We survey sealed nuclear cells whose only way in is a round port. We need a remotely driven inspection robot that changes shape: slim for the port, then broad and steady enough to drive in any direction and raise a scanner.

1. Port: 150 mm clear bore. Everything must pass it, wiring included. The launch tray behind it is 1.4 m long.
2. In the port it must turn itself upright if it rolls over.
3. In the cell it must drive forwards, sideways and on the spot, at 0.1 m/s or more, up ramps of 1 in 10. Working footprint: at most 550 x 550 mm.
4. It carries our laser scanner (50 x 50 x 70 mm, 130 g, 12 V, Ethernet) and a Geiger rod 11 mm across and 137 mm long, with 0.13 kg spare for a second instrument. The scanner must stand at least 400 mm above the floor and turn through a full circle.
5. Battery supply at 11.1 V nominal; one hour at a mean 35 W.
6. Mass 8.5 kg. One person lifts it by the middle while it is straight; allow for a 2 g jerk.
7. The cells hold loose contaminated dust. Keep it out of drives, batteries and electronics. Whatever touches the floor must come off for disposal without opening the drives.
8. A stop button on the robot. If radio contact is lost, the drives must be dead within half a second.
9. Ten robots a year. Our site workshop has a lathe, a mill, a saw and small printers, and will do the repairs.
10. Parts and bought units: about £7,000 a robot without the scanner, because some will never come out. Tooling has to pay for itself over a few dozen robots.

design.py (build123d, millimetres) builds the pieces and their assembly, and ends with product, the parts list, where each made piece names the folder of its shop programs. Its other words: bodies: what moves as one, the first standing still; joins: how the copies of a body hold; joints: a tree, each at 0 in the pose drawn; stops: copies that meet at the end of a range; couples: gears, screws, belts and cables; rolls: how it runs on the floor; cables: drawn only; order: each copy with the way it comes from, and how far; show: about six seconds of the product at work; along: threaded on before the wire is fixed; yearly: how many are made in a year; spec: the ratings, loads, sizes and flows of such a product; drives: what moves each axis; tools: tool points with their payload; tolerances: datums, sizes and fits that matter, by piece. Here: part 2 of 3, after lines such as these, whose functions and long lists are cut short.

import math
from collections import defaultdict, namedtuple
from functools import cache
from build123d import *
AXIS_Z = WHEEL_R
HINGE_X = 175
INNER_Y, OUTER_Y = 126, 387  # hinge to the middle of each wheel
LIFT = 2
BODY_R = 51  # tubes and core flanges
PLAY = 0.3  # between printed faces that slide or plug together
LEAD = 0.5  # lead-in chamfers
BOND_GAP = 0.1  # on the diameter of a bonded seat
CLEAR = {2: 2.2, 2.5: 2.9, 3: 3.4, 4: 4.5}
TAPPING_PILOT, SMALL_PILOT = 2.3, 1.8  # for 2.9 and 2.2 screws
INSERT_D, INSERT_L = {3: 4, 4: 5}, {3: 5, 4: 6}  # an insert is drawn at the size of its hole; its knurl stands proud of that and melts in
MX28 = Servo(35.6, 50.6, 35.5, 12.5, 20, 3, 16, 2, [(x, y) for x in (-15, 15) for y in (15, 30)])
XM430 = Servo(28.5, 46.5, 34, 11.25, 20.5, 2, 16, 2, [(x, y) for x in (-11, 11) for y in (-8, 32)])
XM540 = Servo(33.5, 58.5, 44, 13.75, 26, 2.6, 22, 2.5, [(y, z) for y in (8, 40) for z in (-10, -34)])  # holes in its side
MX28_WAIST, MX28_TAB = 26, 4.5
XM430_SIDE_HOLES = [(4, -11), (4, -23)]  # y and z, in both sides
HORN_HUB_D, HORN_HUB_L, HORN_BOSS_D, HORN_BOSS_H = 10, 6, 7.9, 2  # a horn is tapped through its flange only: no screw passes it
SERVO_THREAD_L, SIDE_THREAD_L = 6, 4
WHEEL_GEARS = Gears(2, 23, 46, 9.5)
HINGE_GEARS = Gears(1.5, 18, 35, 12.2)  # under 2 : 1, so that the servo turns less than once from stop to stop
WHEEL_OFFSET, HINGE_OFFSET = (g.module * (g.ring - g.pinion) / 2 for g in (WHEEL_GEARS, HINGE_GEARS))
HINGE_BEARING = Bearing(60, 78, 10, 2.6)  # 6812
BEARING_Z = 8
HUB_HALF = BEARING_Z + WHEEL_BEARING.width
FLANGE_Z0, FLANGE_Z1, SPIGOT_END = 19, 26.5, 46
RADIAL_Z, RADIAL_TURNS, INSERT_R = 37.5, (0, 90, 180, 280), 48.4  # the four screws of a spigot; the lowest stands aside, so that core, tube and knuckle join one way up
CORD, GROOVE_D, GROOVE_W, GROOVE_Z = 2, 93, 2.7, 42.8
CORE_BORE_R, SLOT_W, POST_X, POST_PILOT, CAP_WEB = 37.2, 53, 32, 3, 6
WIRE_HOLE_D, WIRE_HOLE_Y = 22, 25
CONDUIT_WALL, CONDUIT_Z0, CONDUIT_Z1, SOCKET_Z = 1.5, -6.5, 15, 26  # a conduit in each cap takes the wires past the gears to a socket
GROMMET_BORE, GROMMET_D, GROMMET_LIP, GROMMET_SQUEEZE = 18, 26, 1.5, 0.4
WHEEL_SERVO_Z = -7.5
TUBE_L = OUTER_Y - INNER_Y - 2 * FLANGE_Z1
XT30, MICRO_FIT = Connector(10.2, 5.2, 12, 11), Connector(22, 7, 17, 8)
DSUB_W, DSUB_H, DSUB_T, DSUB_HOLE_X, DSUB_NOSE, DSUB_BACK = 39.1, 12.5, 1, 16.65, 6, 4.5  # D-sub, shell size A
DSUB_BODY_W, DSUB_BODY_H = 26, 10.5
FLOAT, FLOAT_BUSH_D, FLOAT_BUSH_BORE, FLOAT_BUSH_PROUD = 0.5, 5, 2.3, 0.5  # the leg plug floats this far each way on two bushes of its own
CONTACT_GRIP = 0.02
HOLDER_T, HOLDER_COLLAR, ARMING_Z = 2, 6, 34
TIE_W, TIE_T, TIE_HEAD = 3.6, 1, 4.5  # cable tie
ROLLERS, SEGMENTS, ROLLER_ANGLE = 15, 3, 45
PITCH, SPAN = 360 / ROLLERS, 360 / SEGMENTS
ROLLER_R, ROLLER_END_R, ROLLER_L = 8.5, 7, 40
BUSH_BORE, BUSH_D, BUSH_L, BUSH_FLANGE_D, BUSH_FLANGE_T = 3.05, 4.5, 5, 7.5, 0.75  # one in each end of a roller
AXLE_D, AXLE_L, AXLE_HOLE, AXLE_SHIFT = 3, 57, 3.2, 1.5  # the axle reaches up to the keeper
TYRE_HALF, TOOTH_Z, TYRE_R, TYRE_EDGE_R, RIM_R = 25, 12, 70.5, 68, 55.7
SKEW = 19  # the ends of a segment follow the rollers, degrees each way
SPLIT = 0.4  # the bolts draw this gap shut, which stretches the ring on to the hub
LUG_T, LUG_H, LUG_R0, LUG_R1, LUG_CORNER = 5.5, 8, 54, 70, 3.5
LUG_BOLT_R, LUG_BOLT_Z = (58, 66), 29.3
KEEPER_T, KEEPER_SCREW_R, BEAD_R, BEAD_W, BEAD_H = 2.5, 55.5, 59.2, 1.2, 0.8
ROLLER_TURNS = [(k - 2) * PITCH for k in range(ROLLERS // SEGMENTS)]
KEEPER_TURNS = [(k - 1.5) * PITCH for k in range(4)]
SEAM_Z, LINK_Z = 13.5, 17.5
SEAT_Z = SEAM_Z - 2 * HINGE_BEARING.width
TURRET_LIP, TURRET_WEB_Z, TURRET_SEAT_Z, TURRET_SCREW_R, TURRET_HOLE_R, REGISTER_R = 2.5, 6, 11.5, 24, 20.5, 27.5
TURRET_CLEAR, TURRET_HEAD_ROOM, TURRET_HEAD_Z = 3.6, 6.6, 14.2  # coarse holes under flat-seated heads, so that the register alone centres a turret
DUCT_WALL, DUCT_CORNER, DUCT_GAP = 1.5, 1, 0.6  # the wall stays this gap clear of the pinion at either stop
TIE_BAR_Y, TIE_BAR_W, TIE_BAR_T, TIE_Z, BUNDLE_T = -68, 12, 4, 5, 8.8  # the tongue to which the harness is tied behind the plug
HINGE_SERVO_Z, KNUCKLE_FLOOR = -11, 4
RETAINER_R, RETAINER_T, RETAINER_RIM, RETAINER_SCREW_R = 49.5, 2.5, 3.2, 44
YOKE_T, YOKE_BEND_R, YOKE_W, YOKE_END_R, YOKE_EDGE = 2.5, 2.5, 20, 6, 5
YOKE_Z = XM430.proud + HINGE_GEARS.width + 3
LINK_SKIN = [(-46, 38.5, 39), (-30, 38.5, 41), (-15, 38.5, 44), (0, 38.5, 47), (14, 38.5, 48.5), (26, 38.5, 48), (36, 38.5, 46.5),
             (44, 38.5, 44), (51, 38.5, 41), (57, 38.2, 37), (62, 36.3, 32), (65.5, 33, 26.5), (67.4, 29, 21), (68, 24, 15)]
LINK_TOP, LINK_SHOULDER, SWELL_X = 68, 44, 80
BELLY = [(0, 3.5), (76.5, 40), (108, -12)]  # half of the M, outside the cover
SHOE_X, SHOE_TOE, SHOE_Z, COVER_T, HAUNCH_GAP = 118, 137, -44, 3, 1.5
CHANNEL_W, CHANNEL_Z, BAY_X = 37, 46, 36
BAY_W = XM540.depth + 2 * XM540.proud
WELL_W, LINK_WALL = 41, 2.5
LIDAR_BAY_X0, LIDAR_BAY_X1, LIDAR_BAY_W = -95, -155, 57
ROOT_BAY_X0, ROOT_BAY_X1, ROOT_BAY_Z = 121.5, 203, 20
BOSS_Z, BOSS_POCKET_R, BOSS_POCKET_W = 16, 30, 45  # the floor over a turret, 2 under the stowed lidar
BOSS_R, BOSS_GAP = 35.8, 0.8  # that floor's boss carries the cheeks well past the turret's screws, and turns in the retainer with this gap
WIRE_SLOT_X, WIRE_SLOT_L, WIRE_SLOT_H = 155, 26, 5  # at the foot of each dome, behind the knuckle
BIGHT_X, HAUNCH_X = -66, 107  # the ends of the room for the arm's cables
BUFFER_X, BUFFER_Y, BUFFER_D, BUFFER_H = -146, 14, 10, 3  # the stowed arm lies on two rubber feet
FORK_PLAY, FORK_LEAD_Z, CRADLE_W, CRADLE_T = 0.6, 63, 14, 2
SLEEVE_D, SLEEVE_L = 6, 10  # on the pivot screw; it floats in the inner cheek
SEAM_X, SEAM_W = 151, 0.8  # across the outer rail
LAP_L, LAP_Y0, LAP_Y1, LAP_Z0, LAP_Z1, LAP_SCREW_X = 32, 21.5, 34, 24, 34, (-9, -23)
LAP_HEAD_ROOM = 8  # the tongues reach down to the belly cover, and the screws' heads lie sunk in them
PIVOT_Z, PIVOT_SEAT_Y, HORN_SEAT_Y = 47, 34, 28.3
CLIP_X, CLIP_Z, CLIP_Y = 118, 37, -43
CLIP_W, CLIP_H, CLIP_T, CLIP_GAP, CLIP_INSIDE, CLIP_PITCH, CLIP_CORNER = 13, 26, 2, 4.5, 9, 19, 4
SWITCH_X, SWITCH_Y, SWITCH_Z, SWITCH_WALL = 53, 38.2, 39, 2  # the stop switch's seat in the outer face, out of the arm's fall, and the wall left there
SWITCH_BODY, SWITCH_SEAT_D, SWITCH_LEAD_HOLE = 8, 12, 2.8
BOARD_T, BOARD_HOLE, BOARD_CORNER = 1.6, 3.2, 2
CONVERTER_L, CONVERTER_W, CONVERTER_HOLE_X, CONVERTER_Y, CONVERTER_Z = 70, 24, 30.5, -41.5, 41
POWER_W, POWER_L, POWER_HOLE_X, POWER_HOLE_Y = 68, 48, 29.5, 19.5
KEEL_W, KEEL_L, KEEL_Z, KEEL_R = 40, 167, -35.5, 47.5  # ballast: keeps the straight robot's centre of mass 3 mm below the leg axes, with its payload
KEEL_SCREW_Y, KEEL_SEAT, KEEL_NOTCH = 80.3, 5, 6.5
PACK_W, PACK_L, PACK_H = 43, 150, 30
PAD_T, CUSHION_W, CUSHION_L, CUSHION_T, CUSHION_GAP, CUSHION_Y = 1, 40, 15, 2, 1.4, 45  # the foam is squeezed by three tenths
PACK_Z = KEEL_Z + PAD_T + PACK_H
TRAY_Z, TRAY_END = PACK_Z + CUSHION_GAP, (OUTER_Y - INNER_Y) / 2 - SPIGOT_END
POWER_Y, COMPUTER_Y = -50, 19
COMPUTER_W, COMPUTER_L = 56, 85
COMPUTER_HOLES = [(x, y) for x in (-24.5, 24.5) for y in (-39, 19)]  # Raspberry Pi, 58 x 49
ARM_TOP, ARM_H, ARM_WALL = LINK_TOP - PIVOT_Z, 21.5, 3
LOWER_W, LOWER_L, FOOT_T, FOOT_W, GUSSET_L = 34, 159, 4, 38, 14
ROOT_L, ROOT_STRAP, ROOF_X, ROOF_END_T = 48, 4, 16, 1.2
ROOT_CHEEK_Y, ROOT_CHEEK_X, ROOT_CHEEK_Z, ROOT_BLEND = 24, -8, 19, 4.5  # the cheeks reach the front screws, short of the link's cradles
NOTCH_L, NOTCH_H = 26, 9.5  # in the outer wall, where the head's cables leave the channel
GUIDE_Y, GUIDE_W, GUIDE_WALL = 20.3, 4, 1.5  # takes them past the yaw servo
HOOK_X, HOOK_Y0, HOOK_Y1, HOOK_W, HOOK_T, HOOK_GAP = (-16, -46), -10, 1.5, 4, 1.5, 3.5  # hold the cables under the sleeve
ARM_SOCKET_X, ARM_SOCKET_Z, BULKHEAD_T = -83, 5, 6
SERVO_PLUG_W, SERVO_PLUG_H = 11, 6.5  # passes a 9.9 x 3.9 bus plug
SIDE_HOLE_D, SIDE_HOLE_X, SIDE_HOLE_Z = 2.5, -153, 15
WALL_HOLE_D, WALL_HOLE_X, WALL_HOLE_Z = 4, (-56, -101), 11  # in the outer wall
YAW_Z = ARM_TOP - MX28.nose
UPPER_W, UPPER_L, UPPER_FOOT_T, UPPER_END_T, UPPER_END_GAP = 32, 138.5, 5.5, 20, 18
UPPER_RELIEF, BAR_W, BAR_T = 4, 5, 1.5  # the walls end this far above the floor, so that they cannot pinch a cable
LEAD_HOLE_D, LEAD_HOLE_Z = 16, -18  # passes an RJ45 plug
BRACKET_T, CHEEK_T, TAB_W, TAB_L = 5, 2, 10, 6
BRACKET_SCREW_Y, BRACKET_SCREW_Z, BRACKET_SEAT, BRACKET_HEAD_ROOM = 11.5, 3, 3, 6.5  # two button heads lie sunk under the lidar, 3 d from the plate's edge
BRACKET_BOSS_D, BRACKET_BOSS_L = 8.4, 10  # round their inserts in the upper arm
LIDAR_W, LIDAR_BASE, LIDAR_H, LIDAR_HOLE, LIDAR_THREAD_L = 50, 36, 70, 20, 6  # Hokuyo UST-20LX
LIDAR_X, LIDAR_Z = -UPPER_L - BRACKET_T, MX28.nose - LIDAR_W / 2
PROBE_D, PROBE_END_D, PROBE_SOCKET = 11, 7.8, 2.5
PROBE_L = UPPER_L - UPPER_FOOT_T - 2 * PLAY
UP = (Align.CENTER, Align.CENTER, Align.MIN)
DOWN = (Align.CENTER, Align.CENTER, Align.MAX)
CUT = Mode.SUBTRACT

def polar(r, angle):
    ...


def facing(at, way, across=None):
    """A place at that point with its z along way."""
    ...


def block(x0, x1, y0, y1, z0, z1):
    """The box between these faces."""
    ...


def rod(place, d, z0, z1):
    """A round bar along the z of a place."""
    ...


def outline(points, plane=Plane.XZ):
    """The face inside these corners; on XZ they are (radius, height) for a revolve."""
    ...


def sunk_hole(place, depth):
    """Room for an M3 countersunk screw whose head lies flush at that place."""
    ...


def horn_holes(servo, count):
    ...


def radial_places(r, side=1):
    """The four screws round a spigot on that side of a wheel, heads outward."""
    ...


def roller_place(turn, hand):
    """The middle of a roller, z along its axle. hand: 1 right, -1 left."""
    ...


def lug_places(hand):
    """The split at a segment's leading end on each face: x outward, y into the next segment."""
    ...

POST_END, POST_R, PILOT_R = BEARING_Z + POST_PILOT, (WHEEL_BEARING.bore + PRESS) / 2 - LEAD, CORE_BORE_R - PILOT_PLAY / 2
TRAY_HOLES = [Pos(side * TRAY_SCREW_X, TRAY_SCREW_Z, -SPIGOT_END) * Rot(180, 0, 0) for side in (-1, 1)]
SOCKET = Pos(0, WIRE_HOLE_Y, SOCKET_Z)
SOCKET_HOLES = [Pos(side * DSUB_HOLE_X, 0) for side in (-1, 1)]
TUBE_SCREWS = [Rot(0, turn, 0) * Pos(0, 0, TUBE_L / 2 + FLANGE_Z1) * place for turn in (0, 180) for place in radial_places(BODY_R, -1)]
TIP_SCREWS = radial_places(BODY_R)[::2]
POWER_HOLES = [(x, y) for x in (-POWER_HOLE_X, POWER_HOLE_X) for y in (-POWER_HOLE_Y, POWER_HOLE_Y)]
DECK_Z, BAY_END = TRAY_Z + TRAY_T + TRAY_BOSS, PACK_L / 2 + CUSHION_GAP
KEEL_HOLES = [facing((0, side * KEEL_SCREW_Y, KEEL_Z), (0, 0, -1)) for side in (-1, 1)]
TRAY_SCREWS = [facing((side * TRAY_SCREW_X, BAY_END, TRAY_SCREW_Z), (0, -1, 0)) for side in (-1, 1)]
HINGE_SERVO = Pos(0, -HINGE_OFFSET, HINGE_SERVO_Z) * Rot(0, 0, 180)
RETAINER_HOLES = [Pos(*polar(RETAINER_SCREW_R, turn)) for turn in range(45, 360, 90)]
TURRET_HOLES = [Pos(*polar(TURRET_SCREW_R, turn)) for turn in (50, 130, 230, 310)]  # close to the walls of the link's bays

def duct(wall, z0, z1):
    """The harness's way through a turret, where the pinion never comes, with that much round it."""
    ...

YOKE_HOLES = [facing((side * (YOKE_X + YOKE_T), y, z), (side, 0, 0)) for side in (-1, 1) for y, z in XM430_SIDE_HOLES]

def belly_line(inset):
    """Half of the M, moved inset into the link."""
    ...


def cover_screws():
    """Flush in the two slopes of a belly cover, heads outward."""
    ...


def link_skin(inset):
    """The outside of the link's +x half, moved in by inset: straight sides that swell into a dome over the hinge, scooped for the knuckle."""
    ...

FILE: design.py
def walled(x0, x1, width, floor):
    """A bay of the link with the walls round it."""
    return block(x0 - LINK_WALL, x1 + LINK_WALL, -width / 2 - LINK_WALL, width / 2 + LINK_WALL, floor - LINK_WALL, 2 * LINK_TOP)


CLIP_HOLES = [Pos(0, side * CLIP_PITCH / 2) for side in (-1, 1)]


def clip_place(side):
    return facing((side * CLIP_X, CLIP_Y, CLIP_Z), (0, -1, 0), (1, 0, 0))


@cache
def link_hollow():
    """The room inside the +x half, open to the belly cover."""
    inside = link_skin(LINK_WALL)
    with BuildPart() as room:
        add(inside)
        add([walled(0, BAY_X, 2 * BODY_R, -BODY_R), walled(0, HINGE_X, CHANNEL_W, CHANNEL_Z), block(0, HINGE_X, -BODY_R, BODY_R, -BODY_R, -4),
             *[rod(clip_place(1) * place, 8, -12.5, 10) for place in CLIP_HOLES]], mode=CUT)
        for place in cover_screws():
            add(place * block(-7, 7, -4.5, 4.5, -COVER_T - 11, 0), mode=CUT)
    return room.part


@cache
def link_half():
    """What both halves share, as the +x half: belly, arm channel, well and the boss on the turret."""
    shoe_top, skin, hinge_axis = BELLY[-1][1], link_skin(0), Pos(HINGE_X, 0)
    way = duct(DUCT_WALL + PLAY / 2, TURRET_SEAT_Z, ROOT_BAY_Z)
    with BuildPart() as half:
        add(skin)
        extrude(outline([*belly_line(COVER_T), (HINGE_X, shoe_top), (HINGE_X, -2 * BODY_R), (0, -2 * BODY_R)]), amount=BODY_R, both=True, mode=CUT)
        add(block(0, HINGE_X, -CHANNEL_W / 2, CHANNEL_W / 2, CHANNEL_Z, 2 * LINK_TOP), mode=CUT)
        add(block(0, BAY_X, -BAY_W / 2, BAY_W / 2, LAP_Z1 + INSERT_L[4] + 4, 2 * LINK_TOP), mode=CUT)
        # Well for the yaw servo, and inserts of the belly cover
        add(block(0, BAY_X, -WELL_W / 2, WELL_W / 2, 0, LINK_TOP), mode=CUT)
        add([rod(place, INSERT_D[3], -COVER_T - 9.5, 0) for place in cover_screws()], mode=CUT)
        # Boss and register on the turret; the boss covers the bearing's seal without touching it
        add(hinge_axis * Solid.revolve(outline([
            (0, TURRET_SEAT_Z), (REGISTER_R - LEAD, TURRET_SEAT_Z), (REGISTER_R, TURRET_SEAT_Z + LEAD), (REGISTER_R, SEAM_Z + PLAY), (BOSS_R, SEAM_Z + PLAY),
            (BOSS_R, LINK_Z + 1), (0, LINK_Z + 1)]), 360, Axis.Z))
        for place in TURRET_HOLES:
            add([rod(hinge_axis * place, TURRET_CLEAR, TURRET_SEAT_Z, BOSS_Z), rod(hinge_axis * place, TURRET_HEAD_ROOM, TURRET_HEAD_Z, BOSS_Z + 1)], mode=CUT)
        # The harness comes up the duct into a pocket, and its outside wires leave by a slot
        slot_top = ROOT_BAY_Z + WIRE_SLOT_H
        pocket = rod(hinge_axis, 2 * BOSS_POCKET_R, BOSS_Z, slot_top) & block(0, ROOT_BAY_X1, -BOSS_POCKET_W / 2, BOSS_POCKET_W / 2, 0, slot_top)
        add([hinge_axis * way, pocket, block(WIRE_SLOT_X - WIRE_SLOT_L / 2, WIRE_SLOT_X + WIRE_SLOT_L / 2, -BODY_R, 0, ROOT_BAY_Z, slot_top)], mode=CUT)
    return half.part


def link_fittings(side):
    """Pads and pilot holes on the inner face, for the converter board and a cable clip."""
    board, clip = facing((side * CONVERTER_HOLE_X, CONVERTER_Y, CONVERTER_Z), (0, -1, 0)), clip_place(side)
    pad = block(-CLIP_W / 2, CLIP_W / 2, -CLIP_H / 2, CLIP_H / 2, -6, 0)
    pads = [rod(board, 6.6, -5, 0), clip * pad.fillet(CLIP_CORNER, pad.edges().filter_by(Axis.Z))]
    return pads, [rod(place, TAPPING_PILOT, -9, 0) for place in (board, *[clip * hole for hole in CLIP_HOLES])]


LAP_HOLES = [Pos(x, side * (LAP_Y0 + LAP_Y1) / 2) for x in LAP_SCREW_X for side in (-1, 1)]
PIVOT = facing((HINGE_X, 0, PIVOT_Z), (0, 1, 0), (0, 0, -1))
ANCHOR = facing((-HINGE_X, -PIVOT_SEAT_Y - 2, PIVOT_Z + 5), (0, -1, 0))
FACE_SCREW = facing((28.5, -LINK_SKIN[0][1], 25), (0, -1, 0))
SWITCH = facing((SWITCH_X, SWITCH_Y, SWITCH_Z), (0, 1, 0), (1, 0, 0))
BUFFER_SEATS = [Pos(BUFFER_X, side * BUFFER_Y, LINK_TOP - ARM_H - BUFFER_H) for side in (-1, 1)]


def make_left_link():
    """The black half, with the bay for the stowed lidar."""
    shared = mirror(link_half(), Plane.YZ, mode=Mode.PRIVATE)
    pads, pilots = link_fittings(-1)
    hollow = mirror(link_hollow(), Plane.YZ, mode=Mode.PRIVATE).cut(
        walled(LIDAR_BAY_X1, LIDAR_BAY_X0, BAY_W, CHANNEL_Z), walled(-2 * HINGE_X, LIDAR_BAY_X1, LIDAR_BAY_W, 0), rod(ANCHOR, 12, -9, 9),
        *[rod(seat, BUFFER_D + 6, -4, 1) for seat in BUFFER_SEATS])
    with BuildPart() as link:
        add(shared)
        add(hollow, mode=CUT)
        add(pads)
        add(block(LIDAR_BAY_X0, LIDAR_BAY_X1, -BAY_W / 2, BAY_W / 2, CHANNEL_Z, 2 * LINK_TOP), mode=CUT)
        add(block(LIDAR_BAY_X1, -2 * HINGE_X, -LIDAR_BAY_W / 2, LIDAR_BAY_W / 2, BOSS_Z, 2 * LINK_TOP), mode=CUT)
        # Seats of the buffers, way for the lidar's leads and room for their bight
        add([rod(seat, BUFFER_D + 2 * PLAY, 0, BUFFER_H) for seat in BUFFER_SEATS], mode=CUT)
        add([block(LIDAR_BAY_X1 + 15, LIDAR_BAY_X1, -8, 8, ROOT_BAY_Z, CHANNEL_Z), block(-BAY_X, BIGHT_X, -CHANNEL_W / 2, CHANNEL_W / 2, 0, CHANNEL_Z)], mode=CUT)
        # Lap joint
        for side in (-1, 1):
            add(block(0, -LAP_L - PLAY, side * WELL_W / 2, side * (LAP_Y1 + PLAY), 0, LAP_Z1), mode=CUT)
        add([rod(place, INSERT_D[4], LAP_Z1, LAP_Z1 + INSERT_L[4] + 1.5) for place in LAP_HOLES], mode=CUT)
        add([rod(ANCHOR, 9, 0, 10), rod(ANCHOR, TAPPING_PILOT, -7, 0), *pilots], mode=CUT)
    return link.part


def make_right_link():
    """The white half, with the arm's pivot."""
    shared, outer, inner = link_half(), BAY_W / 2, -BAY_W / 2 - FORK_PLAY
    pads, pilots = link_fittings(1)
    fork = [(inner, ROOT_BAY_Z), (outer, ROOT_BAY_Z), (outer, FORK_LEAD_Z), (outer + 1.5, LINK_TOP + 1), (inner - 1.5, LINK_TOP + 1), (inner, FORK_LEAD_Z)]
    (_, root_z), (peak_x, peak_z), _ = belly_line(COVER_T + PLAY)
    tongue = [(0, root_z), (-LAP_L, root_z + (peak_z - root_z) * LAP_L / peak_x), (-LAP_L, LAP_Z1), (0, LAP_Z1)]
    seam = (block(SEAM_X - SEAM_W / 2, SEAM_X + SEAM_W / 2, 0, BODY_R, CHANNEL_Z, 2 * LINK_TOP) - link_skin(SEAM_W))
    hollow = link_hollow().cut(
        walled(ROOT_BAY_X0, ROOT_BAY_X1, -2 * inner, 0), rod(PIVOT, 15, -BODY_R, 0), rod(PIVOT, XM540.pcd + 11, 0, BODY_R))
    with BuildPart() as link:
        add(shared)
        add(hollow, mode=CUT)
        add(pads)
        extrude(outline(fork, Plane.YZ.offset(ROOT_BAY_X0)), amount=ROOT_BAY_X1 - ROOT_BAY_X0, dir=(1, 0, 0), mode=CUT)
        add(seam, mode=CUT)
        # Horn and idler drop into two cradles
        for cheek, side in ((outer, 1), (inner, -1)):
            add(block(HINGE_X - CRADLE_W / 2, HINGE_X + CRADLE_W / 2, cheek, side * (outer - CRADLE_T), ROOT_BAY_Z + WIRE_SLOT_H, PIVOT_Z - CRADLE_W / 2)
                - rod(PIVOT, XM540.horn_d + PLAY, -BODY_R, BODY_R))
        # The idler's screw and sleeve in the inner cheek
        add([rod(PIVOT, SLEEVE_D + PLAY, -PIVOT_SEAT_Y, 0), rod(PIVOT, 9, -BODY_R, -PIVOT_SEAT_Y)], mode=CUT)
        # The horn's screws in the outer cheek
        for place in horn_holes(XM540, 8):
            add([rod(PIVOT * place, CLEAR[2.5], 0, HORN_SEAT_Y), rod(PIVOT * place, 5.5, HORN_SEAT_Y, BODY_R)], mode=CUT)
        # Tongues of the lap joint, deepest at the seam
        for side in (-1, 1):
            extrude(outline(tongue, Plane.XZ.offset(-side * LAP_Y0)), amount=LAP_Y1 - LAP_Y0, dir=(0, side, 0))
        for place in LAP_HOLES:
            add([rod(place, CLEAR[4], LAP_Z0, LAP_Z1), rod(place, LAP_HEAD_ROOM, 0, LAP_Z0)], mode=CUT)
        # Seat of the stop switch, flat on both sides of the wall, and the hole in the inner face for its lead
        half = SWITCH_BODY / 2 + PLAY
        add([rod(SWITCH, SWITCH_SEAT_D, 0, 2), rod(SWITCH, 6.2, -SWITCH_WALL - 1, 1), rod(SWITCH, SWITCH_LEAD_HOLE, -2 * BODY_R, -BODY_R)], mode=CUT)
        add(SWITCH * block(-half, half, -half, half, -SWITCH_WALL - 4, -SWITCH_WALL), mode=CUT)
        add([rod(FACE_SCREW, TAPPING_PILOT, -8, 0), *pilots], mode=CUT)
        # Way for the arm's cables through the haunch
        add(block(BELLY[1][0] + 7, ROOT_BAY_X0, -CHANNEL_W / 2, CHANNEL_W / 2, ROOT_BAY_Z + 8, CHANNEL_Z), mode=CUT)
        add(block(HAUNCH_X, ROOT_BAY_X0, -CHANNEL_W / 2, CHANNEL_W / 2, ROOT_BAY_Z, CHANNEL_Z), mode=CUT)
    return link.part


def make_belly_cover():
    """Skid under half of the M; its shoe reaches under the knuckle."""
    shoe_top = BELLY[-1][1]
    profile = [*BELLY, (SHOE_X, SHOE_Z), (SHOE_TOE, SHOE_Z), (SHOE_TOE, shoe_top), *reversed(belly_line(COVER_T))]
    skin = link_skin(0)
    with BuildPart() as cover:
        extrude(outline(profile), amount=BODY_R, both=True)
        add(skin, mode=Mode.INTERSECT)
        add([sunk_hole(place, COVER_T + 1) for place in cover_screws()], mode=CUT)
    return cover.part


def make_cable_clip():
    """A saddle between two screws."""
    half = [(CLIP_INSIDE / 2, CLIP_GAP), (CLIP_INSIDE / 2, 0), (CLIP_H / 2, 0), (CLIP_H / 2, CLIP_T), (CLIP_INSIDE / 2 + CLIP_T, CLIP_T),
            (CLIP_INSIDE / 2 + CLIP_T, CLIP_GAP + CLIP_T)]
    with BuildPart() as clip:
        with BuildSketch(Plane.YZ):
            Polygon(*half, *[(-y, z) for y, z in reversed(half)], align=None)
        extrude(amount=CLIP_W / 2, both=True)
        fillet(clip.edges().filter_by(Axis.Z).filter_by(lambda edge: abs(edge.center().Y) > CLIP_PITCH / 2), CLIP_CORNER)
        add([rod(place, 3.1, 0, CLIP_T) for place in CLIP_HOLES], mode=CUT)
    return clip.part


def board(length, width, holes):
    with BuildPart() as laminate:
        with BuildSketch():
            RectangleRounded(length, width, BOARD_CORNER)
            with Locations(holes):
                Circle(BOARD_HOLE / 2, mode=CUT)
        extrude(amount=BOARD_T)
    return laminate.part


CONVERTER_HOLES = [(-CONVERTER_HOLE_X, 0), (CONVERTER_HOLE_X, 0)]


def make_converter_board():
    return board(CONVERTER_L, CONVERTER_W, CONVERTER_HOLES)


def make_power_board():
    return board(POWER_W, POWER_L, POWER_HOLES)


# ---------------------------------------------------------------- arm and head

LIFT_SERVO = facing((0, XM540.depth / 2, 0), (0, 1, 0), (0, 0, -1))
YAW_SERVO = facing((-LOWER_L - MX28.depth, 0, YAW_Z), (-1, 0, 0), (0, 1, 0))
YAW_HORN = facing((0, 0, 0), (-1, 0, 0), (0, 1, 0))
ROOT_UNDER = -XM540.width / 2 - ROOT_STRAP
ROOT_SCREWS = [facing((-y, XM540.depth / 2 + z, ROOT_UNDER), (0, 0, -1)) for y, z in XM540.holes]
FOOT_SCREWS = [facing((FOOT_T - LOWER_L, x, YAW_Z - y), (1, 0, 0)) for x, y in MX28.holes]
BRACKET_HOLES = [facing((-UPPER_L, side * BRACKET_SCREW_Y, BRACKET_SCREW_Z), (-1, 0, 0)) for side in (-1, 1)]
ARM_SOCKET = facing((ARM_SOCKET_X, 0, ARM_SOCKET_Z), (1, 0, 0), (0, 1, 0))
LIDAR_SCREWS = [facing((-UPPER_L, side * LIDAR_HOLE, LIDAR_Z + side * LIDAR_HOLE), (1, 0, 0)) for side in (-1, 1)]


def make_lower_arm():
    """A channel, open below, from a closed sleeve round the lift servo to a foot for the yaw servo."""
    under, half = ARM_TOP - ARM_H, XM540.width / 2
    tail, side, arch = XM540.nose - XM540.length - PLAY, XM540.depth / 2, XM540.horn_d / 2 + 2 * PLAY
    with BuildPart() as arm:
        add(block(-LOWER_L, -ROOT_L, -LOWER_W / 2, LOWER_W / 2, under, ARM_TOP))
        chamfer(arm.edges().filter_by(Axis.X).group_by(Axis.Z)[-1], 1.5, 4)
        add(block(FOOT_T - LOWER_L, -ROOT_L, ARM_WALL - LOWER_W / 2, LOWER_W / 2 - ARM_WALL, under, ARM_TOP - ARM_WALL), mode=CUT)
        # Sleeve; its roof falls with the link's dome, and the servo slides in from that end
        with BuildSketch(Plane.XZ):
            with BuildLine():
                Polyline((-4, -half), (-4, ROOT_UNDER), (-ROOT_L, ROOT_UNDER), (-ROOT_L, ARM_TOP), (-25, ARM_TOP))
                roof = TangentArc((-25, ARM_TOP), (ROOF_X, half + PLAY + ROOF_END_T), tangent=(1, 0))
                Polyline(roof @ 1, (ROOF_X, half), (-4, -half))
            make_face()
        extrude(amount=side, both=True)
        # Two cheeks tie roof to strap, and blend into the channel's walls
        with BuildSketch(Plane.XZ):
            Polygon((-ROOT_L, ROOT_UNDER), (ROOT_CHEEK_X, ROOT_UNDER), (ROOT_CHEEK_X, 0), (0, 0), (0, ROOT_CHEEK_Z), (-ROOT_L, ROOT_CHEEK_Z), align=None)
            Circle(arch, mode=CUT)
        extrude(amount=ROOT_CHEEK_Y, both=True)
        for s in (-1, 1):
            blend = [(-ROOT_L, s * ROOT_CHEEK_Y), (-ROOT_L - ROOT_BLEND, s * LOWER_W / 2), (-ROOT_L, s * LOWER_W / 2)]
            extrude(outline(blend, Plane.XY.offset(under)), amount=ROOT_CHEEK_Z - under, dir=(0, 0, 1))
        add(block(tail, ROOF_X, -side - PLAY, side + PLAY, -half, half + PLAY), mode=CUT)
        add([rod(place, CLEAR[2.5], -ROOT_STRAP, 0) for place in ROOT_SCREWS], mode=CUT)
        add(block(-ROOT_L, tail, -10, 10, 2, 14), mode=CUT)  # the servo's plugs
        for x in HOOK_X:
            add(block(x - HOOK_W / 2, x + HOOK_W / 2, HOOK_Y0 - HOOK_T, HOOK_Y1, ROOT_UNDER - HOOK_GAP - HOOK_T, ROOT_UNDER))
            add(block(x - HOOK_W / 2, x + HOOK_W / 2, HOOK_Y0, HOOK_Y1, ROOT_UNDER - HOOK_GAP, ROOT_UNDER), mode=CUT)
        # Bulkhead for the arm's socket, with a way back for the lift servo's plug
        add(block(ARM_SOCKET_X - 3 - BULKHEAD_T, ARM_SOCKET_X - 3, ARM_WALL - LOWER_W / 2, LOWER_W / 2 - ARM_WALL, under, ARM_TOP - ARM_WALL))
        add(ARM_SOCKET * block(-MICRO_FIT.width / 2 - BOND_GAP, MICRO_FIT.width / 2 + BOND_GAP, -MICRO_FIT.height / 2 - BOND_GAP, MICRO_FIT.height / 2 + BOND_GAP,
                               -MICRO_FIT.socket, 0), mode=CUT)
        add(block(ARM_SOCKET_X - MICRO_FIT.socket, ARM_SOCKET_X, -SERVO_PLUG_W, 0, ARM_TOP - ARM_WALL - SERVO_PLUG_H, ARM_TOP - ARM_WALL), mode=CUT)
        add(rod(facing((SIDE_HOLE_X, 0, SIDE_HOLE_Z), (0, 1, 0)), SIDE_HOLE_D, -LOWER_W, LOWER_W), mode=CUT)
        add([rod(facing((x, LOWER_W / 2, WALL_HOLE_Z), (0, 1, 0)), WALL_HOLE_D, -ARM_WALL, 0) for x in WALL_HOLE_X], mode=CUT)
        # Foot and its gusset
        foot = ARM_TOP - MX28.length + 1
        add(block(-LOWER_L, FOOT_T - LOWER_L, -FOOT_W / 2, FOOT_W / 2, foot, ARM_TOP))
        gusset = [(FOOT_T - LOWER_L, foot + 8), (FOOT_T + GUSSET_L - LOWER_L, under), (FOOT_T + GUSSET_L - LOWER_L, ARM_TOP - 1), (FOOT_T - LOWER_L, ARM_TOP - 1)]
        extrude(outline(gusset), amount=2, both=True)
        add([rod(place, CLEAR[2.5], -FOOT_T, 0) for place in FOOT_SCREWS], mode=CUT)
        add(block(-LOWER_L, FOOT_T - LOWER_L, 2.5, 2.5 + SERVO_PLUG_W, ARM_TOP - ARM_WALL - SERVO_PLUG_H, ARM_TOP - ARM_WALL), mode=CUT)  # the yaw servo's plug
        # The cable guide is a channel that the yaw servo's side closes
        end, out, roof = -LOWER_L - MX28.depth - MX28.proud + LEAD, GUIDE_Y + GUIDE_W / 2, under + NOTCH_H
        add(block(end, FOOT_T - LOWER_L, MX28.width / 2 + PLAY, out + GUIDE_WALL, under, roof + GUIDE_WALL))
        add(block(end, FOOT_T - LOWER_L, MX28.width / 2, out, under + GUIDE_WALL, roof), mode=CUT)
        add(block(FOOT_T - LOWER_L, FOOT_T + NOTCH_L - LOWER_L, LOWER_W / 2 - ARM_WALL, LOWER_W, under, roof), mode=CUT)
    return arm.part


def make_upper_arm():
    """A channel, open below, that turns on the yaw horn and holds the Geiger probe."""
    top = MX28.nose
    under = top - ARM_H
    with BuildPart() as arm:
        add(block(-UPPER_L, 0, -UPPER_W / 2, UPPER_W / 2, under, top))
        fillet(arm.edges().filter_by(Axis.X).group_by(Axis.Z)[-1], 2.5)
        add(block(UPPER_END_T - UPPER_L, -UPPER_FOOT_T, ARM_WALL - UPPER_W / 2, UPPER_W / 2 - ARM_WALL, under, top - ARM_WALL), mode=CUT)
        add(block(-UPPER_L, UPPER_END_T - UPPER_L, -UPPER_END_GAP / 2, UPPER_END_GAP / 2, under, top - ARM_WALL), mode=CUT)
        add(block(UPPER_END_T - UPPER_L, -UPPER_FOOT_T, -UPPER_W, UPPER_W, under, under + UPPER_RELIEF), mode=CUT)
        # The foot is round below, where the cables pass it; they are tied to a bar at the far end
        add(block(-UPPER_FOOT_T, 0, -UPPER_W / 2, UPPER_W / 2, -top - 1, under) & rod(YAW_HORN, 2 * math.hypot(UPPER_W / 2, under), 0, UPPER_FOOT_T))
        add(block(UPPER_END_T - UPPER_L - BAR_W, UPPER_END_T - UPPER_L, -UPPER_W / 2, UPPER_W / 2, under, under + BAR_T))
        add(block(-UPPER_L, TAB_L + PLAY - UPPER_L, -(TAB_W + PLAY) / 2, (TAB_W + PLAY) / 2, under, top), mode=CUT)
        add([rod(YAW_HORN * place, CLEAR[2], 0, UPPER_FOOT_T) for place in horn_holes(MX28, 4)], mode=CUT)
        add(rod(YAW_HORN, HORN_BOSS_D + PLAY, 0, UPPER_FOOT_T), mode=CUT)
        add([rod(place, BRACKET_BOSS_D, -BRACKET_BOSS_L, 0) for place in BRACKET_HOLES])
        add([rod(place, INSERT_D[3], -INSERT_L[3] - 2, 0) for place in BRACKET_HOLES], mode=CUT)
    return arm.part

def make_lidar_bracket():
    top, under, side = LIDAR_Z + LIDAR_W / 2, LIDAR_Z - LIDAR_W / 2, LIDAR_W / 2 + 0.2
    with BuildPart() as bracket:
        add(block(LIDAR_X, -UPPER_L, -side - CHEEK_T, side + CHEEK_T, under, top))
        add(block(LIDAR_X - LIDAR_BASE, LIDAR_X, side, side + CHEEK_T, under, top))
        add(block(LIDAR_X - LIDAR_BASE - 8, LIDAR_X, -side - CHEEK_T, -side, under, LIDAR_Z - 2))
        add(block(-UPPER_L, TAB_L - UPPER_L, -TAB_W / 2, TAB_W / 2, top - ARM_WALL, top))
        for place in BRACKET_HOLES:
            add([rod(place, CLEAR[3], 0, BRACKET_SEAT), rod(place, BRACKET_HEAD_ROOM, BRACKET_SEAT, BRACKET_T)], mode=CUT)
        add([rod(place, CLEAR[3], -BRACKET_T, 0) for place in LIDAR_SCREWS], mode=CUT)
        # Socket of the probe and hole for the lidar's lead
        add(rod(YAW_HORN, HORN_BOSS_D + PLAY, UPPER_L, UPPER_L + PROBE_SOCKET + PLAY), mode=CUT)
        add(rod(YAW_HORN * Pos(0, -LEAD_HOLE_Z), LEAD_HOLE_D, UPPER_L, -LIDAR_X), mode=CUT)
    return bracket.part


# ---------------------------------------------------------------- bought units
# Outsides only

def servo_case(servo, waist=None):
    width = waist or servo.width
    with BuildPart() as case:
        add(block(-width / 2, width / 2, -servo.nose, servo.length - servo.nose, -servo.depth, 0))
        edges = case.edges().filter_by(Axis.Z)
        if servo is XM430:
            fillet(edges, 2)
        else:
            chamfer(edges.group_by(Axis.Y)[0], 4.5)
        if waist:
            for z in (0, MX28_TAB - servo.depth):
                add(block(-servo.width / 2, servo.width / 2, -3, servo.length - servo.nose - 2, z - MX28_TAB, z))
        add([rod(Pos(), servo.horn_d + 0.4, -0.5, 0), rod(Pos(), HORN_HUB_D + 0.2, -HORN_HUB_L - 0.2, 0)], mode=CUT)
        if servo is XM540:
            add(rod(Pos(), 12.2, -servo.depth, 6.2 - servo.depth), mode=CUT)
        add([rod(place, 2.5, -depth, 0) for place, depth in servo_threads(servo)], mode=CUT)
    return case.part


def servo_threads(servo):
    """A case's M2.5 holes: mouth and depth."""
    if servo is XM540:
        return [(facing((servo.width / 2, y, z), (1, 0, 0)), SERVO_THREAD_L) for y, z in servo.holes]
    sides = [(facing((s * servo.width / 2, y, z), (s, 0, 0)), SIDE_THREAD_L) for s in (-1, 1) for y, z in XM430_SIDE_HOLES] if servo is XM430 else []
    return [(facing((x, y, -servo.depth), (0, 0, -1)), SERVO_THREAD_L) for x, y in servo.holes] + sides


def servo_horn(servo):
    with BuildPart() as horn:
        add([rod(Pos(), servo.horn_d, 0, servo.proud), rod(Pos(), HORN_HUB_D, -HORN_HUB_L, 0)])
        if servo is not XM540:
            add(rod(Pos(), HORN_BOSS_D, servo.proud, servo.proud + HORN_BOSS_H))
        add([rod(place, servo.screw, 0, servo.proud) for place in horn_holes(servo, 8)], mode=CUT)
    return horn.part


def make_lift_idler():
    """The servo's own idler, opposite its horn."""
    with BuildPart() as idler:
        add(rod(Pos(), 12, -XM540.depth - 0.2, 6 - XM540.depth))
        add(rod(Pos(), XM540.horn_d, -XM540.depth - XM540.proud, -XM540.depth - 0.2))
        add(rod(Pos(), 3, -XM540.depth - XM540.proud, 5 - XM540.depth), mode=CUT)
    return idler.part


def make_pivot_sleeve():
    with BuildPart() as sleeve:
        Cylinder(SLEEVE_D / 2, SLEEVE_L, align=UP)
        Cylinder(3.2 / 2, SLEEVE_L, align=UP, mode=CUT)
    return sleeve.part


def make_arm_buffer():
    """Its sticky face on z = 0."""
    with BuildPart() as buffer:
        Cone(0.42 * BUFFER_D, BUFFER_D / 2, BUFFER_H, align=DOWN)
    return buffer.part


def make_roller_bush():
    """Its flange bears on z = 0."""
    with BuildPart() as bush:
        add([rod(Pos(), BUSH_FLANGE_D, 0, BUSH_FLANGE_T), rod(Pos(), BUSH_D, BUSH_FLANGE_T - BUSH_L, 0)])
        add(rod(Pos(), BUSH_BORE, -BUSH_L, BUSH_L), mode=CUT)
    return bush.part


def bearing_inner(size):
    with BuildPart() as ring:
        Cylinder(size.bore / 2 + size.ring, size.width, align=UP)
        Cylinder(size.bore / 2, size.width, align=UP, mode=CUT)
    return ring.part


def bearing_outer(size):
    """The outer ring with the balls and both seals."""
    lip, land, out, w = size.bore / 2 + size.ring + 0.05, size.outside / 2 - size.ring, size.outside / 2, size.width
    with BuildPart() as ring:
        revolve(outline([(lip, 0.5), (land, 0.5), (land, 0), (out, 0), (out, w), (land, w), (land, w - 0.5), (lip, w - 0.5)]), Axis.Z)
    return ring.part


def make_o_ring():
    with BuildPart() as ring:
        Torus((GROOVE_D + CORD) / 2, CORD / 2)
    return ring.part


def make_lidar():
    """Base on z = 0."""
    with BuildPart() as lidar:
        Box(LIDAR_W, LIDAR_W, LIDAR_BASE, align=UP)
        fillet(lidar.edges().filter_by(Axis.Z), 2)
        revolve(outline([(0, LIDAR_BASE), (22, LIDAR_BASE), (22, LIDAR_BASE + 10), (21, LIDAR_BASE + 11), (19.5, LIDAR_H - 8), (19, LIDAR_H - 2),
                         (17, LIDAR_H), (0, LIDAR_H)]), Axis.Z)
        add([rod(Pos(side * LIDAR_HOLE, -side * LIDAR_HOLE), 3, 0, LIDAR_THREAD_L) for side in (-1, 1)], mode=CUT)
        # Two lamps in its side
        add([rod(facing((-LIDAR_W / 2, y, 4), (-1, 0, 0)), 4, -0.6, 0) for y in (-18, -10)], mode=CUT)
    return lidar.part


def make_geiger_probe():
    """Tube and converter as one rod."""
    with BuildPart() as probe:
        add(rod(Pos(), PROBE_D, 0, PROBE_L))
        add(rod(Pos(), PROBE_END_D, -PROBE_SOCKET, PROBE_L + PROBE_SOCKET))
    return probe.part


def make_battery():
    with BuildPart() as pack:
        Box(PACK_W, PACK_L, PACK_H, align=DOWN)
        fillet(pack.edges().filter_by(Axis.Y), 2)
    return pack.part


def make_keel_pad():
    """Between the bar and the pack."""
    with BuildPart() as pad:
        Box(KEEL_W, PACK_L, PAD_T, align=UP)
    return pad.part


def make_pack_cushion():
    """Its sticky face on z = 0."""
    with BuildPart() as cushion:
        Box(CUSHION_W, CUSHION_L, CUSHION_T, align=UP)
    return cushion.part


def make_grommet():
    """In a core's wire hole, its lip on z = 0. The pierced membrane that grips and seals each wire is left open."""
    neck, depth = (WIRE_HOLE_D + GROMMET_SQUEEZE) / 2, SPIGOT_END + WHEEL_SERVO_Z - MX28.depth
    with BuildPart() as grommet:
        revolve(outline([(GROMMET_BORE / 2, -GROMMET_LIP), (GROMMET_D / 2, -GROMMET_LIP), (GROMMET_D / 2, 0), (neck, 0), (neck, depth),
                         (GROMMET_BORE / 2, depth)]), Axis.Z)
    return grommet.part


def make_computer():
    """Board, header, processor and the sockets at its +y end."""
    with BuildPart() as computer:
        with BuildSketch():
            RectangleRounded(COMPUTER_W, COMPUTER_L, 3)
            with Locations(COMPUTER_HOLES):
                Circle(2.7 / 2, mode=CUT)
        extrude(amount=BOARD_T)
        add([block(-27, -22, -35.5, 15.5, BOARD_T, 10), block(-9, 5, -22, -8, BOARD_T, 3), block(10, 26, 23.5, 44.5, BOARD_T, 15),
             block(-7.5, 5.5, 27, 44.5, BOARD_T, 17), block(-25.5, -12.5, 27, 44.5, BOARD_T, 17), block(23, 29, -36, -28, BOARD_T, 4.5)])
    return computer.part


def make_bus_adapter():
    """A small board whose socket plugs on to the computer's header."""
    with BuildPart() as adapter:
        add(block(-28, -21, -36.5, 16.5, 4, 10))
        add(block(-27 + CONTACT_GRIP, -22 - CONTACT_GRIP, -35.5, 15.5, 4, 10), mode=CUT)
        add([block(-28, 2, -36.5, 16.5, 10, 10 + BOARD_T), block(-8, -4, 0, 10, 10 + BOARD_T, 17), block(-8, -4, -18, -8, 10 + BOARD_T, 17)])
    return adapter.part


def make_stop_switch():
    """Panel face at z = 0. Body and button are one piece."""
    with BuildPart() as switch:
        add([block(-4, 4, -4, 4, -SWITCH_WALL - SWITCH_BODY, -SWITCH_WALL), rod(Pos(), 6, -SWITCH_WALL, 4), rod(Pos(), 4.5, 4, 5.5)])
    return switch.part


def plug(length, width, height):
    """A keyed two-pole plug, its wires toward -x."""
    with BuildPart() as body:
        Box(length, width, height, align=(Align.MIN, Align.CENTER, Align.CENTER))
        chamfer(body.edges().filter_by(Axis.X).group_by(Axis.Z)[-1], 1)
        add([rod(facing((length, y, 0), (1, 0, 0)), 1.5, -4, 0) for y in (-width / 5, width / 5)], mode=CUT)
    return body.part


def keyed(width, height, z0, z1):
    """A housing with two corners cut off, so that it mates one way only."""
    with BuildPart() as housing:
        add(block(-width / 2, width / 2, -height / 2, height / 2, z0, z1))
        chamfer(housing.edges().filter_by(Axis.Z).group_by(Axis.Y)[0], height / 5)
    return housing.part


def wire_socket(size):
    """Its mouth on z = 0, its wires toward -z."""
    room = keyed(size.width - 2, size.height - 2, -size.socket / 2, 0)
    with BuildPart() as socket:
        Box(size.width, size.height, size.socket, align=DOWN)
        add(room, mode=CUT)
    return socket.part


def wire_plug(size):
    nose = keyed(size.width - 2 + CONTACT_GRIP, size.height - 2 + CONTACT_GRIP, LEAD - size.socket / 2, 0)
    with BuildPart() as body:
        Box(size.width, size.height, size.plug, align=UP)
        add(nose)
    return body.part


def d_sub(nose, room=None):
    """Flange on z = 0, the wires toward -z. nose and room: width and height of the shell and of its hollow."""
    shell, hollow = (size and keyed(*size, DSUB_T, DSUB_T + DSUB_NOSE - (LEAD if room else 0)) for size in (nose, room))
    with BuildPart() as connector:
        with BuildSketch():
            RectangleRounded(DSUB_W, DSUB_H, 1)
            with Locations(SOCKET_HOLES):
                Circle(3.1 / 2, mode=CUT)
        extrude(amount=DSUB_T)
        Box(DSUB_BODY_W, DSUB_BODY_H, DSUB_BACK, align=DOWN)
        add(shell)
        if room:
            add(hollow, mode=CUT)
    return connector.part


def make_leg_socket():
    return d_sub((24.7, 7.9))


def make_leg_plug():
    """Its screws clamp two bushes, on which the flange floats; they are one piece with it."""
    with BuildPart() as connector:
        add(d_sub((26.2, 9.4), (24.7 - CONTACT_GRIP, 7.9 - CONTACT_GRIP)))
        for d, mode in ((FLOAT_BUSH_D, Mode.ADD), (FLOAT_BUSH_BORE, CUT)):
            add([rod(place, d, -FLOAT_BUSH_PROUD, DSUB_T + FLOAT_BUSH_PROUD) for place in SOCKET_HOLES], mode=mode)
    return connector.part


def make_cable_tie():
    """Pulled tight round the tongue, whose face is y = 0, and the thicker of the two harnesses."""
    with BuildPart() as tie:
        with BuildSketch():
            for grown, mode in ((TIE_T, Mode.ADD), (0, CUT)):
                with Locations((0, (TIE_BAR_T - BUNDLE_T) / 2)):
                    Rectangle(TIE_BAR_W + 2 * grown, TIE_BAR_T + BUNDLE_T + 2 * grown, mode=mode)
            fillet(vertices().filter_by(lambda corner: corner.Y < 0), 2.5)
        extrude(amount=TIE_W / 2, both=True)
        add(block(TIE_BAR_W / 2 + TIE_T, TIE_BAR_W / 2 + TIE_HEAD, -TIE_HEAD - 1, -1, -TIE_HEAD / 2, TIE_HEAD / 2))
    return tie.part


def screw(d, length, head_d, head_h, crown=0):
    """Cap screw, or with a crown a button or pan head. The head bears on z = 0."""
    rim = [(head_d / 2, head_h - crown), (head_d / 2 - 0.3 * crown, head_h - 0.45 * crown), (head_d / 2 - crown, head_h)] if crown else [(head_d / 2, head_h)]
    with BuildPart() as bolt:
        revolve(outline([(0, -length), (d / 2, -length), (d / 2, 0), (head_d / 2, 0), *rim, (0, head_h)]), Axis.Z)
        with BuildSketch(Plane.XY.offset(head_h)):
            RegularPolygon(0.36 * d, 6, major_radius=False)
        extrude(amount=-0.55 * head_h, mode=CUT)
    return bolt.part


def sunk_screw(d, length, head_d):
    with BuildPart() as bolt:
        revolve(outline([(0, -length), (d / 2, -length), (d / 2, (d - head_d) / 2), (head_d / 2, 0), (0, 0)]), Axis.Z)
        with BuildSketch():
            RegularPolygon(d / 3, 6, major_radius=False)
        extrude(amount=-1.3, mode=CUT)
    return bolt.part


def nut(d, flats, height):
    with BuildPart() as hexagon:
        with BuildSketch():
            RegularPolygon(flats / 2, 6, major_radius=False)
            Circle(d / 2, mode=CUT)
        extrude(amount=height)
    return hexagon.part


def lock_nut(d, flats, hexagon, height):
    with BuildPart() as locking:
        add(nut(d, flats, hexagon))
        add(rod(Pos(), flats - 0.3, hexagon, height))
        add(rod(Pos(), d, 0, height), mode=CUT)
    return locking.part


def insert(d):
    with BuildPart() as sleeve:
        Cylinder(INSERT_D[d] / 2, INSERT_L[d], align=DOWN)
        Cylinder(d / 2, INSERT_L[d], align=DOWN, mode=CUT)
    return sleeve.part


# ---------------------------------------------------------------- where the copies stand, and how they get there

PLACES, BODIES = defaultdict(list), defaultdict(list, link=[])
JOINS, JOINTS, COUPLES, DRIVES, ORDER, TYRES = [], [], [], [], [], []
LINK = Pos(0, 0, AXIS_Z)
STOWED = LINK * Pos(HINGE_X, 0, PIVOT_Z)
ARM = STOWED * Rot(0, LIFT, 0)
HEAD = ARM * Pos(-LOWER_L - MX28.depth - MX28.proud, 0, YAW_Z)
FLIP = Rot(180, 0, 0)


def point(place, *at):
    return [round(v, 3) for v in (place * Pos(*at)).position]


def direction(place, way=(0, 0, 1)):
    return [round(v, 5) for v in (place * Pos(*way)).position - place.position]


def copy(piece, body, place):
    PLACES[piece].append(place)
    BODIES[body].append(f"{piece}-{len(PLACES[piece])}")
    return BODIES[body][-1]


def step(names, place=Pos(), travel=0, way=(0, 0, 1)):
    """One step of the assembly; the copies come from that side of the place."""
    names = [names] if isinstance(names, str) else names
    return {"put": names, "from": direction(place, way), "travel": travel} if travel else {"put": names}


def round_corner(names, place, *moves):
    """A step of several straight moves, counted from the copies' seat outward."""
    return {"put": [names] if isinstance(names, str) else names, "path": [direction(place, move) for move in moves]}


def fasten(piece, body, places, travel=20):
    """Screws, nuts or inserts, each along its own axis; those that point one way go in together."""
    rows = defaultdict(list)
    for place in places:
        rows[tuple(direction(place))].append(copy(piece, body, place))
    return [{"put": names, "from": list(way), "travel": travel} for way, names in rows.items()]


def inserts(d, host, body, places, travel=20):
    steps = fasten(f"Insert M{d}", body, places, travel)
    JOINS.extend([name, host, "press"] for row in steps for name in row["put"])
    return steps


def group(name, steps):
    ORDER.append({"group": name, "steps": steps})
    return "@" + name


def hinge(name, on, moves, place, way=(0, 0, 1), **more):
    JOINTS.append({"name": name, "type": "hinge", "on": on, "moves": moves, "at": point(place, 0, 0, 0), "axis": direction(place, way), **more})


def segment(wheel, number, place, hand):
    """A carrier with its rollers, axles and keeper."""
    steps, rollers = [step(copy("Right carrier" if hand > 0 else "Left carrier", wheel, place))], []
    for turn in ROLLER_TURNS:
        seat = place * roller_place(turn, hand)
        name = f"roller {len(PLACES['Roller']) + 1}"
        rollers.append(copy("Roller", name, seat))
        hinge(name, wheel, name, seat)
        bushes = fasten("Roller bush", name, [seat * end * Pos(0, 0, ROLLER_L / 2) for end in (Pos(), FLIP)], 8)
        JOINS.extend([row["put"][0], rollers[-1], "press"] for row in bushes)
        steps += [step(group(f"bushed {name}", [step(rollers[-1]), *bushes]), seat, 25, (1, 0, 0)),
                  step(copy("Roller axle", wheel, seat * Pos(0, 0, AXLE_SHIFT)), seat, AXLE_L + 15)]
    face = place * Rot(0, 0, hand * SKEW) * Pos(0, 0, TYRE_HALF - KEEPER_T)
    steps.append(step(copy("Axle keeper", wheel, face), face, 15))
    steps += fasten("Keeper screw", wheel, [face * Pos(*polar(KEEPER_SCREW_R, turn), KEEPER_T) for turn in KEEPER_TURNS])
    return group(f"{wheel} segment {number}", steps), rollers


def wheel_unit(side, leg, position, hand, split_at):
    """Core, drive, bearings and tyre of one wheel. split_at: where a pair of lugs stands on the keepers' face."""
    inner = position == "inner"
    wheel, rotor, body = (f"{side} {position} wheel", f"{side} {position} pinion", f"{side} leg")
    middle = point(leg, 0, -(INNER_Y if inner else OUTER_Y), 0)
    key = split_at - SPAN / 2 - hand * SKEW
    tyre = facing(middle, (0, -1, 0), (1, 0, 0))
    unit, hub_turn = (tyre * Rot(0, 180, 0), 180 - key) if inner else (tyre, key)
    ratio = WHEEL_GEARS.ring / WHEEL_GEARS.pinion
    servo = unit * Pos(0, -WHEEL_OFFSET, WHEEL_SERVO_Z)
    horn = servo * Rot(0, 0, 270 + (hub_turn - 270) * ratio)

    core = copy("Wheel core", body, unit)
    steps = [step(core)]
    steps += inserts(4, core, body, [unit * place for place in radial_places(INSERT_R, -1) + (TRAY_HOLES if inner else [])])
    steps += inserts(4, core, body, [unit * Pos(x, 0, POST_END) for x in (-POST_X, POST_X)])
    motor = [copy("Wheel servo", body, servo), copy("Wheel servo horn", rotor, horn)]
    steps.append(step(motor, unit, 70))
    steps += fasten("Servo screw, thread lock", body, [unit * Pos(x, y - WHEEL_OFFSET, -SPIGOT_END) * FLIP for x, y in MX28.holes])
    grommet = copy("Grommet", body, unit * Pos(0, WIRE_HOLE_Y, -SPIGOT_END))
    steps.append(step(grommet, unit, 10, (0, 0, -1)))
    JOINS.append([grommet, core, "press"])
    rings = [[copy("Wheel bearing inner ring", body, unit * Pos(0, 0, z)), copy("Wheel bearing outer ring", wheel, unit * Pos(0, 0, z))]
             for z in (-HUB_HALF, BEARING_Z)]
    gear, hub, cap = copy("Wheel pinion", rotor, horn * Pos(0, 0, MX28.proud)), copy("Geared hub", wheel, unit * Rot(0, 0, hub_turn)), copy("End cap", body, unit)
    steps += [step(rings[0], unit, 35), step(gear, unit, 25)]
    steps += fasten("Pinion screw, thread lock", rotor, [horn * place * Pos(0, 0, MX28.proud + WHEEL_GEARS.width) for place in horn_holes(MX28, 8)])
    conduit = copy("Conduit", body, unit * Pos(0, WIRE_HOLE_Y, CONDUIT_Z0))
    JOINS.append([conduit, cap, "glue"])
    steps += [step(hub, unit, 40), step(rings[1], unit, 20), step(group(f"{wheel} cap", [step(cap), step(conduit, unit, 10, (0, 0, -1))]), unit, 30)]
    steps += fasten("Cap screw, thread lock", body, [unit * Pos(x, 0, POST_END + CAP_WEB) for x in (-POST_X, POST_X)], 50)
    steps += inserts(4, cap, body, [unit * place for place in radial_places(INSERT_R)[::1 if inner else 2]])  # a tip cover has two screws
    steps += [step(copy("O-ring", body, unit * Pos(0, 0, end * GROOVE_Z)), unit, 10, (0, 0, end)) for end in (-1, 1)]
    socket = unit * SOCKET
    if inner:
        steps += [step(copy("Leg socket", body, socket), unit, 30), *fasten("Socket screw", body, [socket * place * Pos(0, 0, DSUB_T) for place in SOCKET_HOLES], 30)]
    else:
        holder = copy("Arming holder", body, socket)
        mates = [copy(piece, body, unit * Pos(0, WIRE_HOLE_Y, ARMING_Z)) for piece in ("Arming socket", "Arming plug")]
        steps += [step(holder, unit, 25), *fasten("Socket screw", body, [socket * place * Pos(0, 0, HOLDER_T) for place in SOCKET_HOLES], 30),
                  step(mates[0], unit, 30), step(mates[1], unit, 25)]
        JOINS.extend([[mates[0], holder, "glue"], [mates[1], mates[0], "press"]])  # the plug is held by the friction of its contacts
    JOINS.extend([[rings[0][0], core, "press"], [rings[1][0], cap, "press"], [rings[0][1], hub, "glue"], [rings[1][1], hub, "glue"]])

    hinge(wheel, body, wheel, tyre, (0, 0, -1))
    hinge(rotor, body, rotor, facing(point(servo, 0, 0, 0), (0, 1, 0)))
    COUPLES.append({"follows": rotor, "drive": wheel, "ratio": ratio, "between": [gear, hub]})
    DRIVES.append({"joint": wheel, "by": motor, "rated": 0.83, "peak": 4.1, "speed": 150})

    thirds = [tyre * Rot(0, 0, key + k * SPAN) for k in range(SEGMENTS)]
    TYRES.append([wheel])
    for k, place in enumerate(thirds):
        built, rollers = segment(wheel, k + 1, place, hand)
        steps.append(step(built, place, 70, (1, 0, 0)))
        TYRES[-1] += rollers
    for place in thirds:
        for split_place, face in lug_places(hand):
            for piece, end in (("Lug bolt", -1), ("Lug nut", 1)):
                steps += fasten(piece, wheel, [place * split_place * facing((r, end * (SPLIT / 2 + LUG_T), face * LUG_BOLT_Z), (0, end, 0), (1, 0, 0))
                                               for r in LUG_BOLT_R], 18 if end < 0 else 7)
    return group(wheel, steps)


def leg_group(side, leg, hand, splits):
    """Tube, tray and both wheel units. hand: that of the inner wheel; the outer one has the other."""
    body = f"{side} leg"
    inner, outer = wheel_unit(side, leg, "inner", hand, splits[0]), wheel_unit(side, leg, "outer", -hand, splits[1])
    tray, below = leg * Pos(0, -(INNER_Y + OUTER_Y) / 2, 0), (0, 0, -1)
    holder, pack = copy("Battery tray", body, tray), copy("Battery", body, tray * Pos(0, 0, PACK_Z))
    pad, keel = copy("Keel pad", body, tray * Pos(0, 0, KEEL_Z)), copy("Keel bar", body, tray)
    cushions = [copy("Pack cushion", body, tray * place) for end in (-1, 1) for place in (
        Pos(0, end * CUSHION_Y, TRAY_Z) * FLIP, facing((0, end * BAY_END, KEEL_Z + 3 + CUSHION_L / 2), (0, -end, 0), (1, 0, 0)))]
    JOINS.extend([[pad, keel, "glue"], *[[cushion, holder, "glue"] for cushion in cushions]])
    steps = [step(holder), *inserts(3, holder, body, [tray * place for place in KEEL_HOLES]), step(cushions, tray, 40, below), step(pack, tray, 40, below),
             step(group(f"{side} keel", [step(keel), step(pad, tray, 5)]), tray, 10, below)]
    steps += fasten("Keel screw, thread lock", body, [tray * place * Pos(0, 0, KEEL_SEAT) for place in KEEL_HOLES])
    deck = tray * Pos(0, POWER_Y, DECK_Z)
    steps.append(step(copy("Power board", body, deck), deck, 15))
    steps += fasten("Board screw", body, [deck * Pos(x, y, BOARD_T) for x, y in POWER_HOLES])
    if side == "right":
        deck = tray * Pos(0, COMPUTER_Y, DECK_Z)
        computer, adapter = copy("Computer", body, deck), copy("Bus adapter", body, deck)
        steps.append(step(computer, deck, 15))
        steps += fasten("Computer screw", body, [deck * Pos(x, y, BOARD_T) for x, y in COMPUTER_HOLES], 30)
        steps.append(step(adapter, deck, 15))
        JOINS.append([adapter, computer, "press"])  # held by the friction of its 40 contacts
    loaded = group(f"{side} tray", steps)
    tube = tray * facing((0, 0, 0), (0, -1, 0), (1, 0, 0))
    # All leads are plugged into the boards before the tube goes on, but for the outer wheel's two, which reach out of its mouth.
    steps = [step(inner), step(loaded, tube, 20), *fasten("Tray screw", body, [tray * place for place in TRAY_SCREWS], 2 * TRAY_END + 20)]
    steps += [step(copy("Leg tube", body, tube), tube, TUBE_L + 5), step(outer, tube, 30), *fasten("Tube screw", body, [tube * place for place in TUBE_SCREWS])]
    tip = tube * Pos(0, 0, (OUTER_Y - INNER_Y) / 2)
    steps += [step(copy("Tip cover", body, tip), tip, 30), *fasten("Tube screw", body, [tip * place for place in TIP_SCREWS])]
    return group(body, steps)


def knuckle_group(side, leg, swing):
    """Knuckle, hinge servo and the turret in its bearings."""
    body, rotor, joint = f"{side} leg", f"{side} hinge pinion", f"{side} hinge"
    turn, straight, ratio = (180 if side == "left" else 0), sum(swing) / 2, HINGE_GEARS.ring / HINGE_GEARS.pinion
    turret = copy("Hinge turret", "link", leg * Rot(0, 0, turn))
    steps = [step(turret), *inserts(3, turret, "link", [leg * place * Pos(0, 0, TURRET_SEAT_Z) for place in TURRET_HOLES])]
    knuckle = copy("Knuckle", body, leg)
    for z in (SEAT_Z, SEAT_Z + HINGE_BEARING.width):
        rings = [copy("Hinge bearing inner ring", "link", leg * Pos(0, 0, z)), copy("Hinge bearing outer ring", body, leg * Pos(0, 0, z))]
        steps.append(step(rings, leg, 25))
        JOINS.extend([[rings[0], turret, "press"], [rings[1], knuckle, "press"]])
    journal = group(f"{side} turret", steps)

    servo = leg * HINGE_SERVO
    horn = servo * Rot(0, 0, turn - 180 + straight * (ratio - 1))
    motor = [copy("Hinge servo", body, servo), copy("Hinge servo horn", rotor, horn)]
    gear = copy("Hinge pinion", rotor, horn * Pos(0, 0, XM430.proud))
    steps = [step(motor), step(gear, leg, 10)]
    steps += fasten("Hinge pinion screw, thread lock", rotor, [horn * place * Pos(0, 0, XM430.proud + HINGE_GEARS.width) for place in horn_holes(XM430, 8)])
    steps += [step(copy("Pinion pin", body, servo * Pos(0, 0, YOKE_Z)), servo, 15), step(copy("Pinion yoke", body, servo), servo, 30, (0, -1, 0))]
    steps += fasten("Yoke screw, thread lock", body, [servo * place for place in YOKE_HOLES], 10)
    steps += fasten("Pin screw, thread lock", body, [servo * Pos(0, 0, YOKE_Z + YOKE_T)])
    drive = group(f"{side} hinge drive", steps)
    steps = [step(knuckle), *inserts(3, knuckle, body, [leg * place * Pos(0, 0, SEAM_Z) for place in RETAINER_HOLES]),
             round_corner(drive, leg, (0, 14.5, 0), (0, 0, 105))]
    steps += fasten("Servo screw, thread lock", body, [servo * Pos(x, y, -XM430.depth - KNUCKLE_FLOOR) * FLIP for x, y in XM430.holes])
    steps += [step(journal, leg, 30), step(copy("Bearing retainer", body, leg * Pos(0, 0, SEAM_Z)), leg, 10)]
    steps += fasten("Countersunk screw", body, [leg * place * Pos(0, 0, SEAM_Z + RETAINER_T) for place in RETAINER_HOLES])
    hinge(joint, "link", body, leg, range=swing)
    hinge(rotor, body, rotor, servo)
    COUPLES.append({"follows": rotor, "drive": joint, "ratio": -ratio, "between": [gear, turret]})
    DRIVES.append({"joint": joint, "by": motor, "rated": 1.33, "peak": 6.6, "speed": 30})
    return group(f"{side} knuckle", steps)
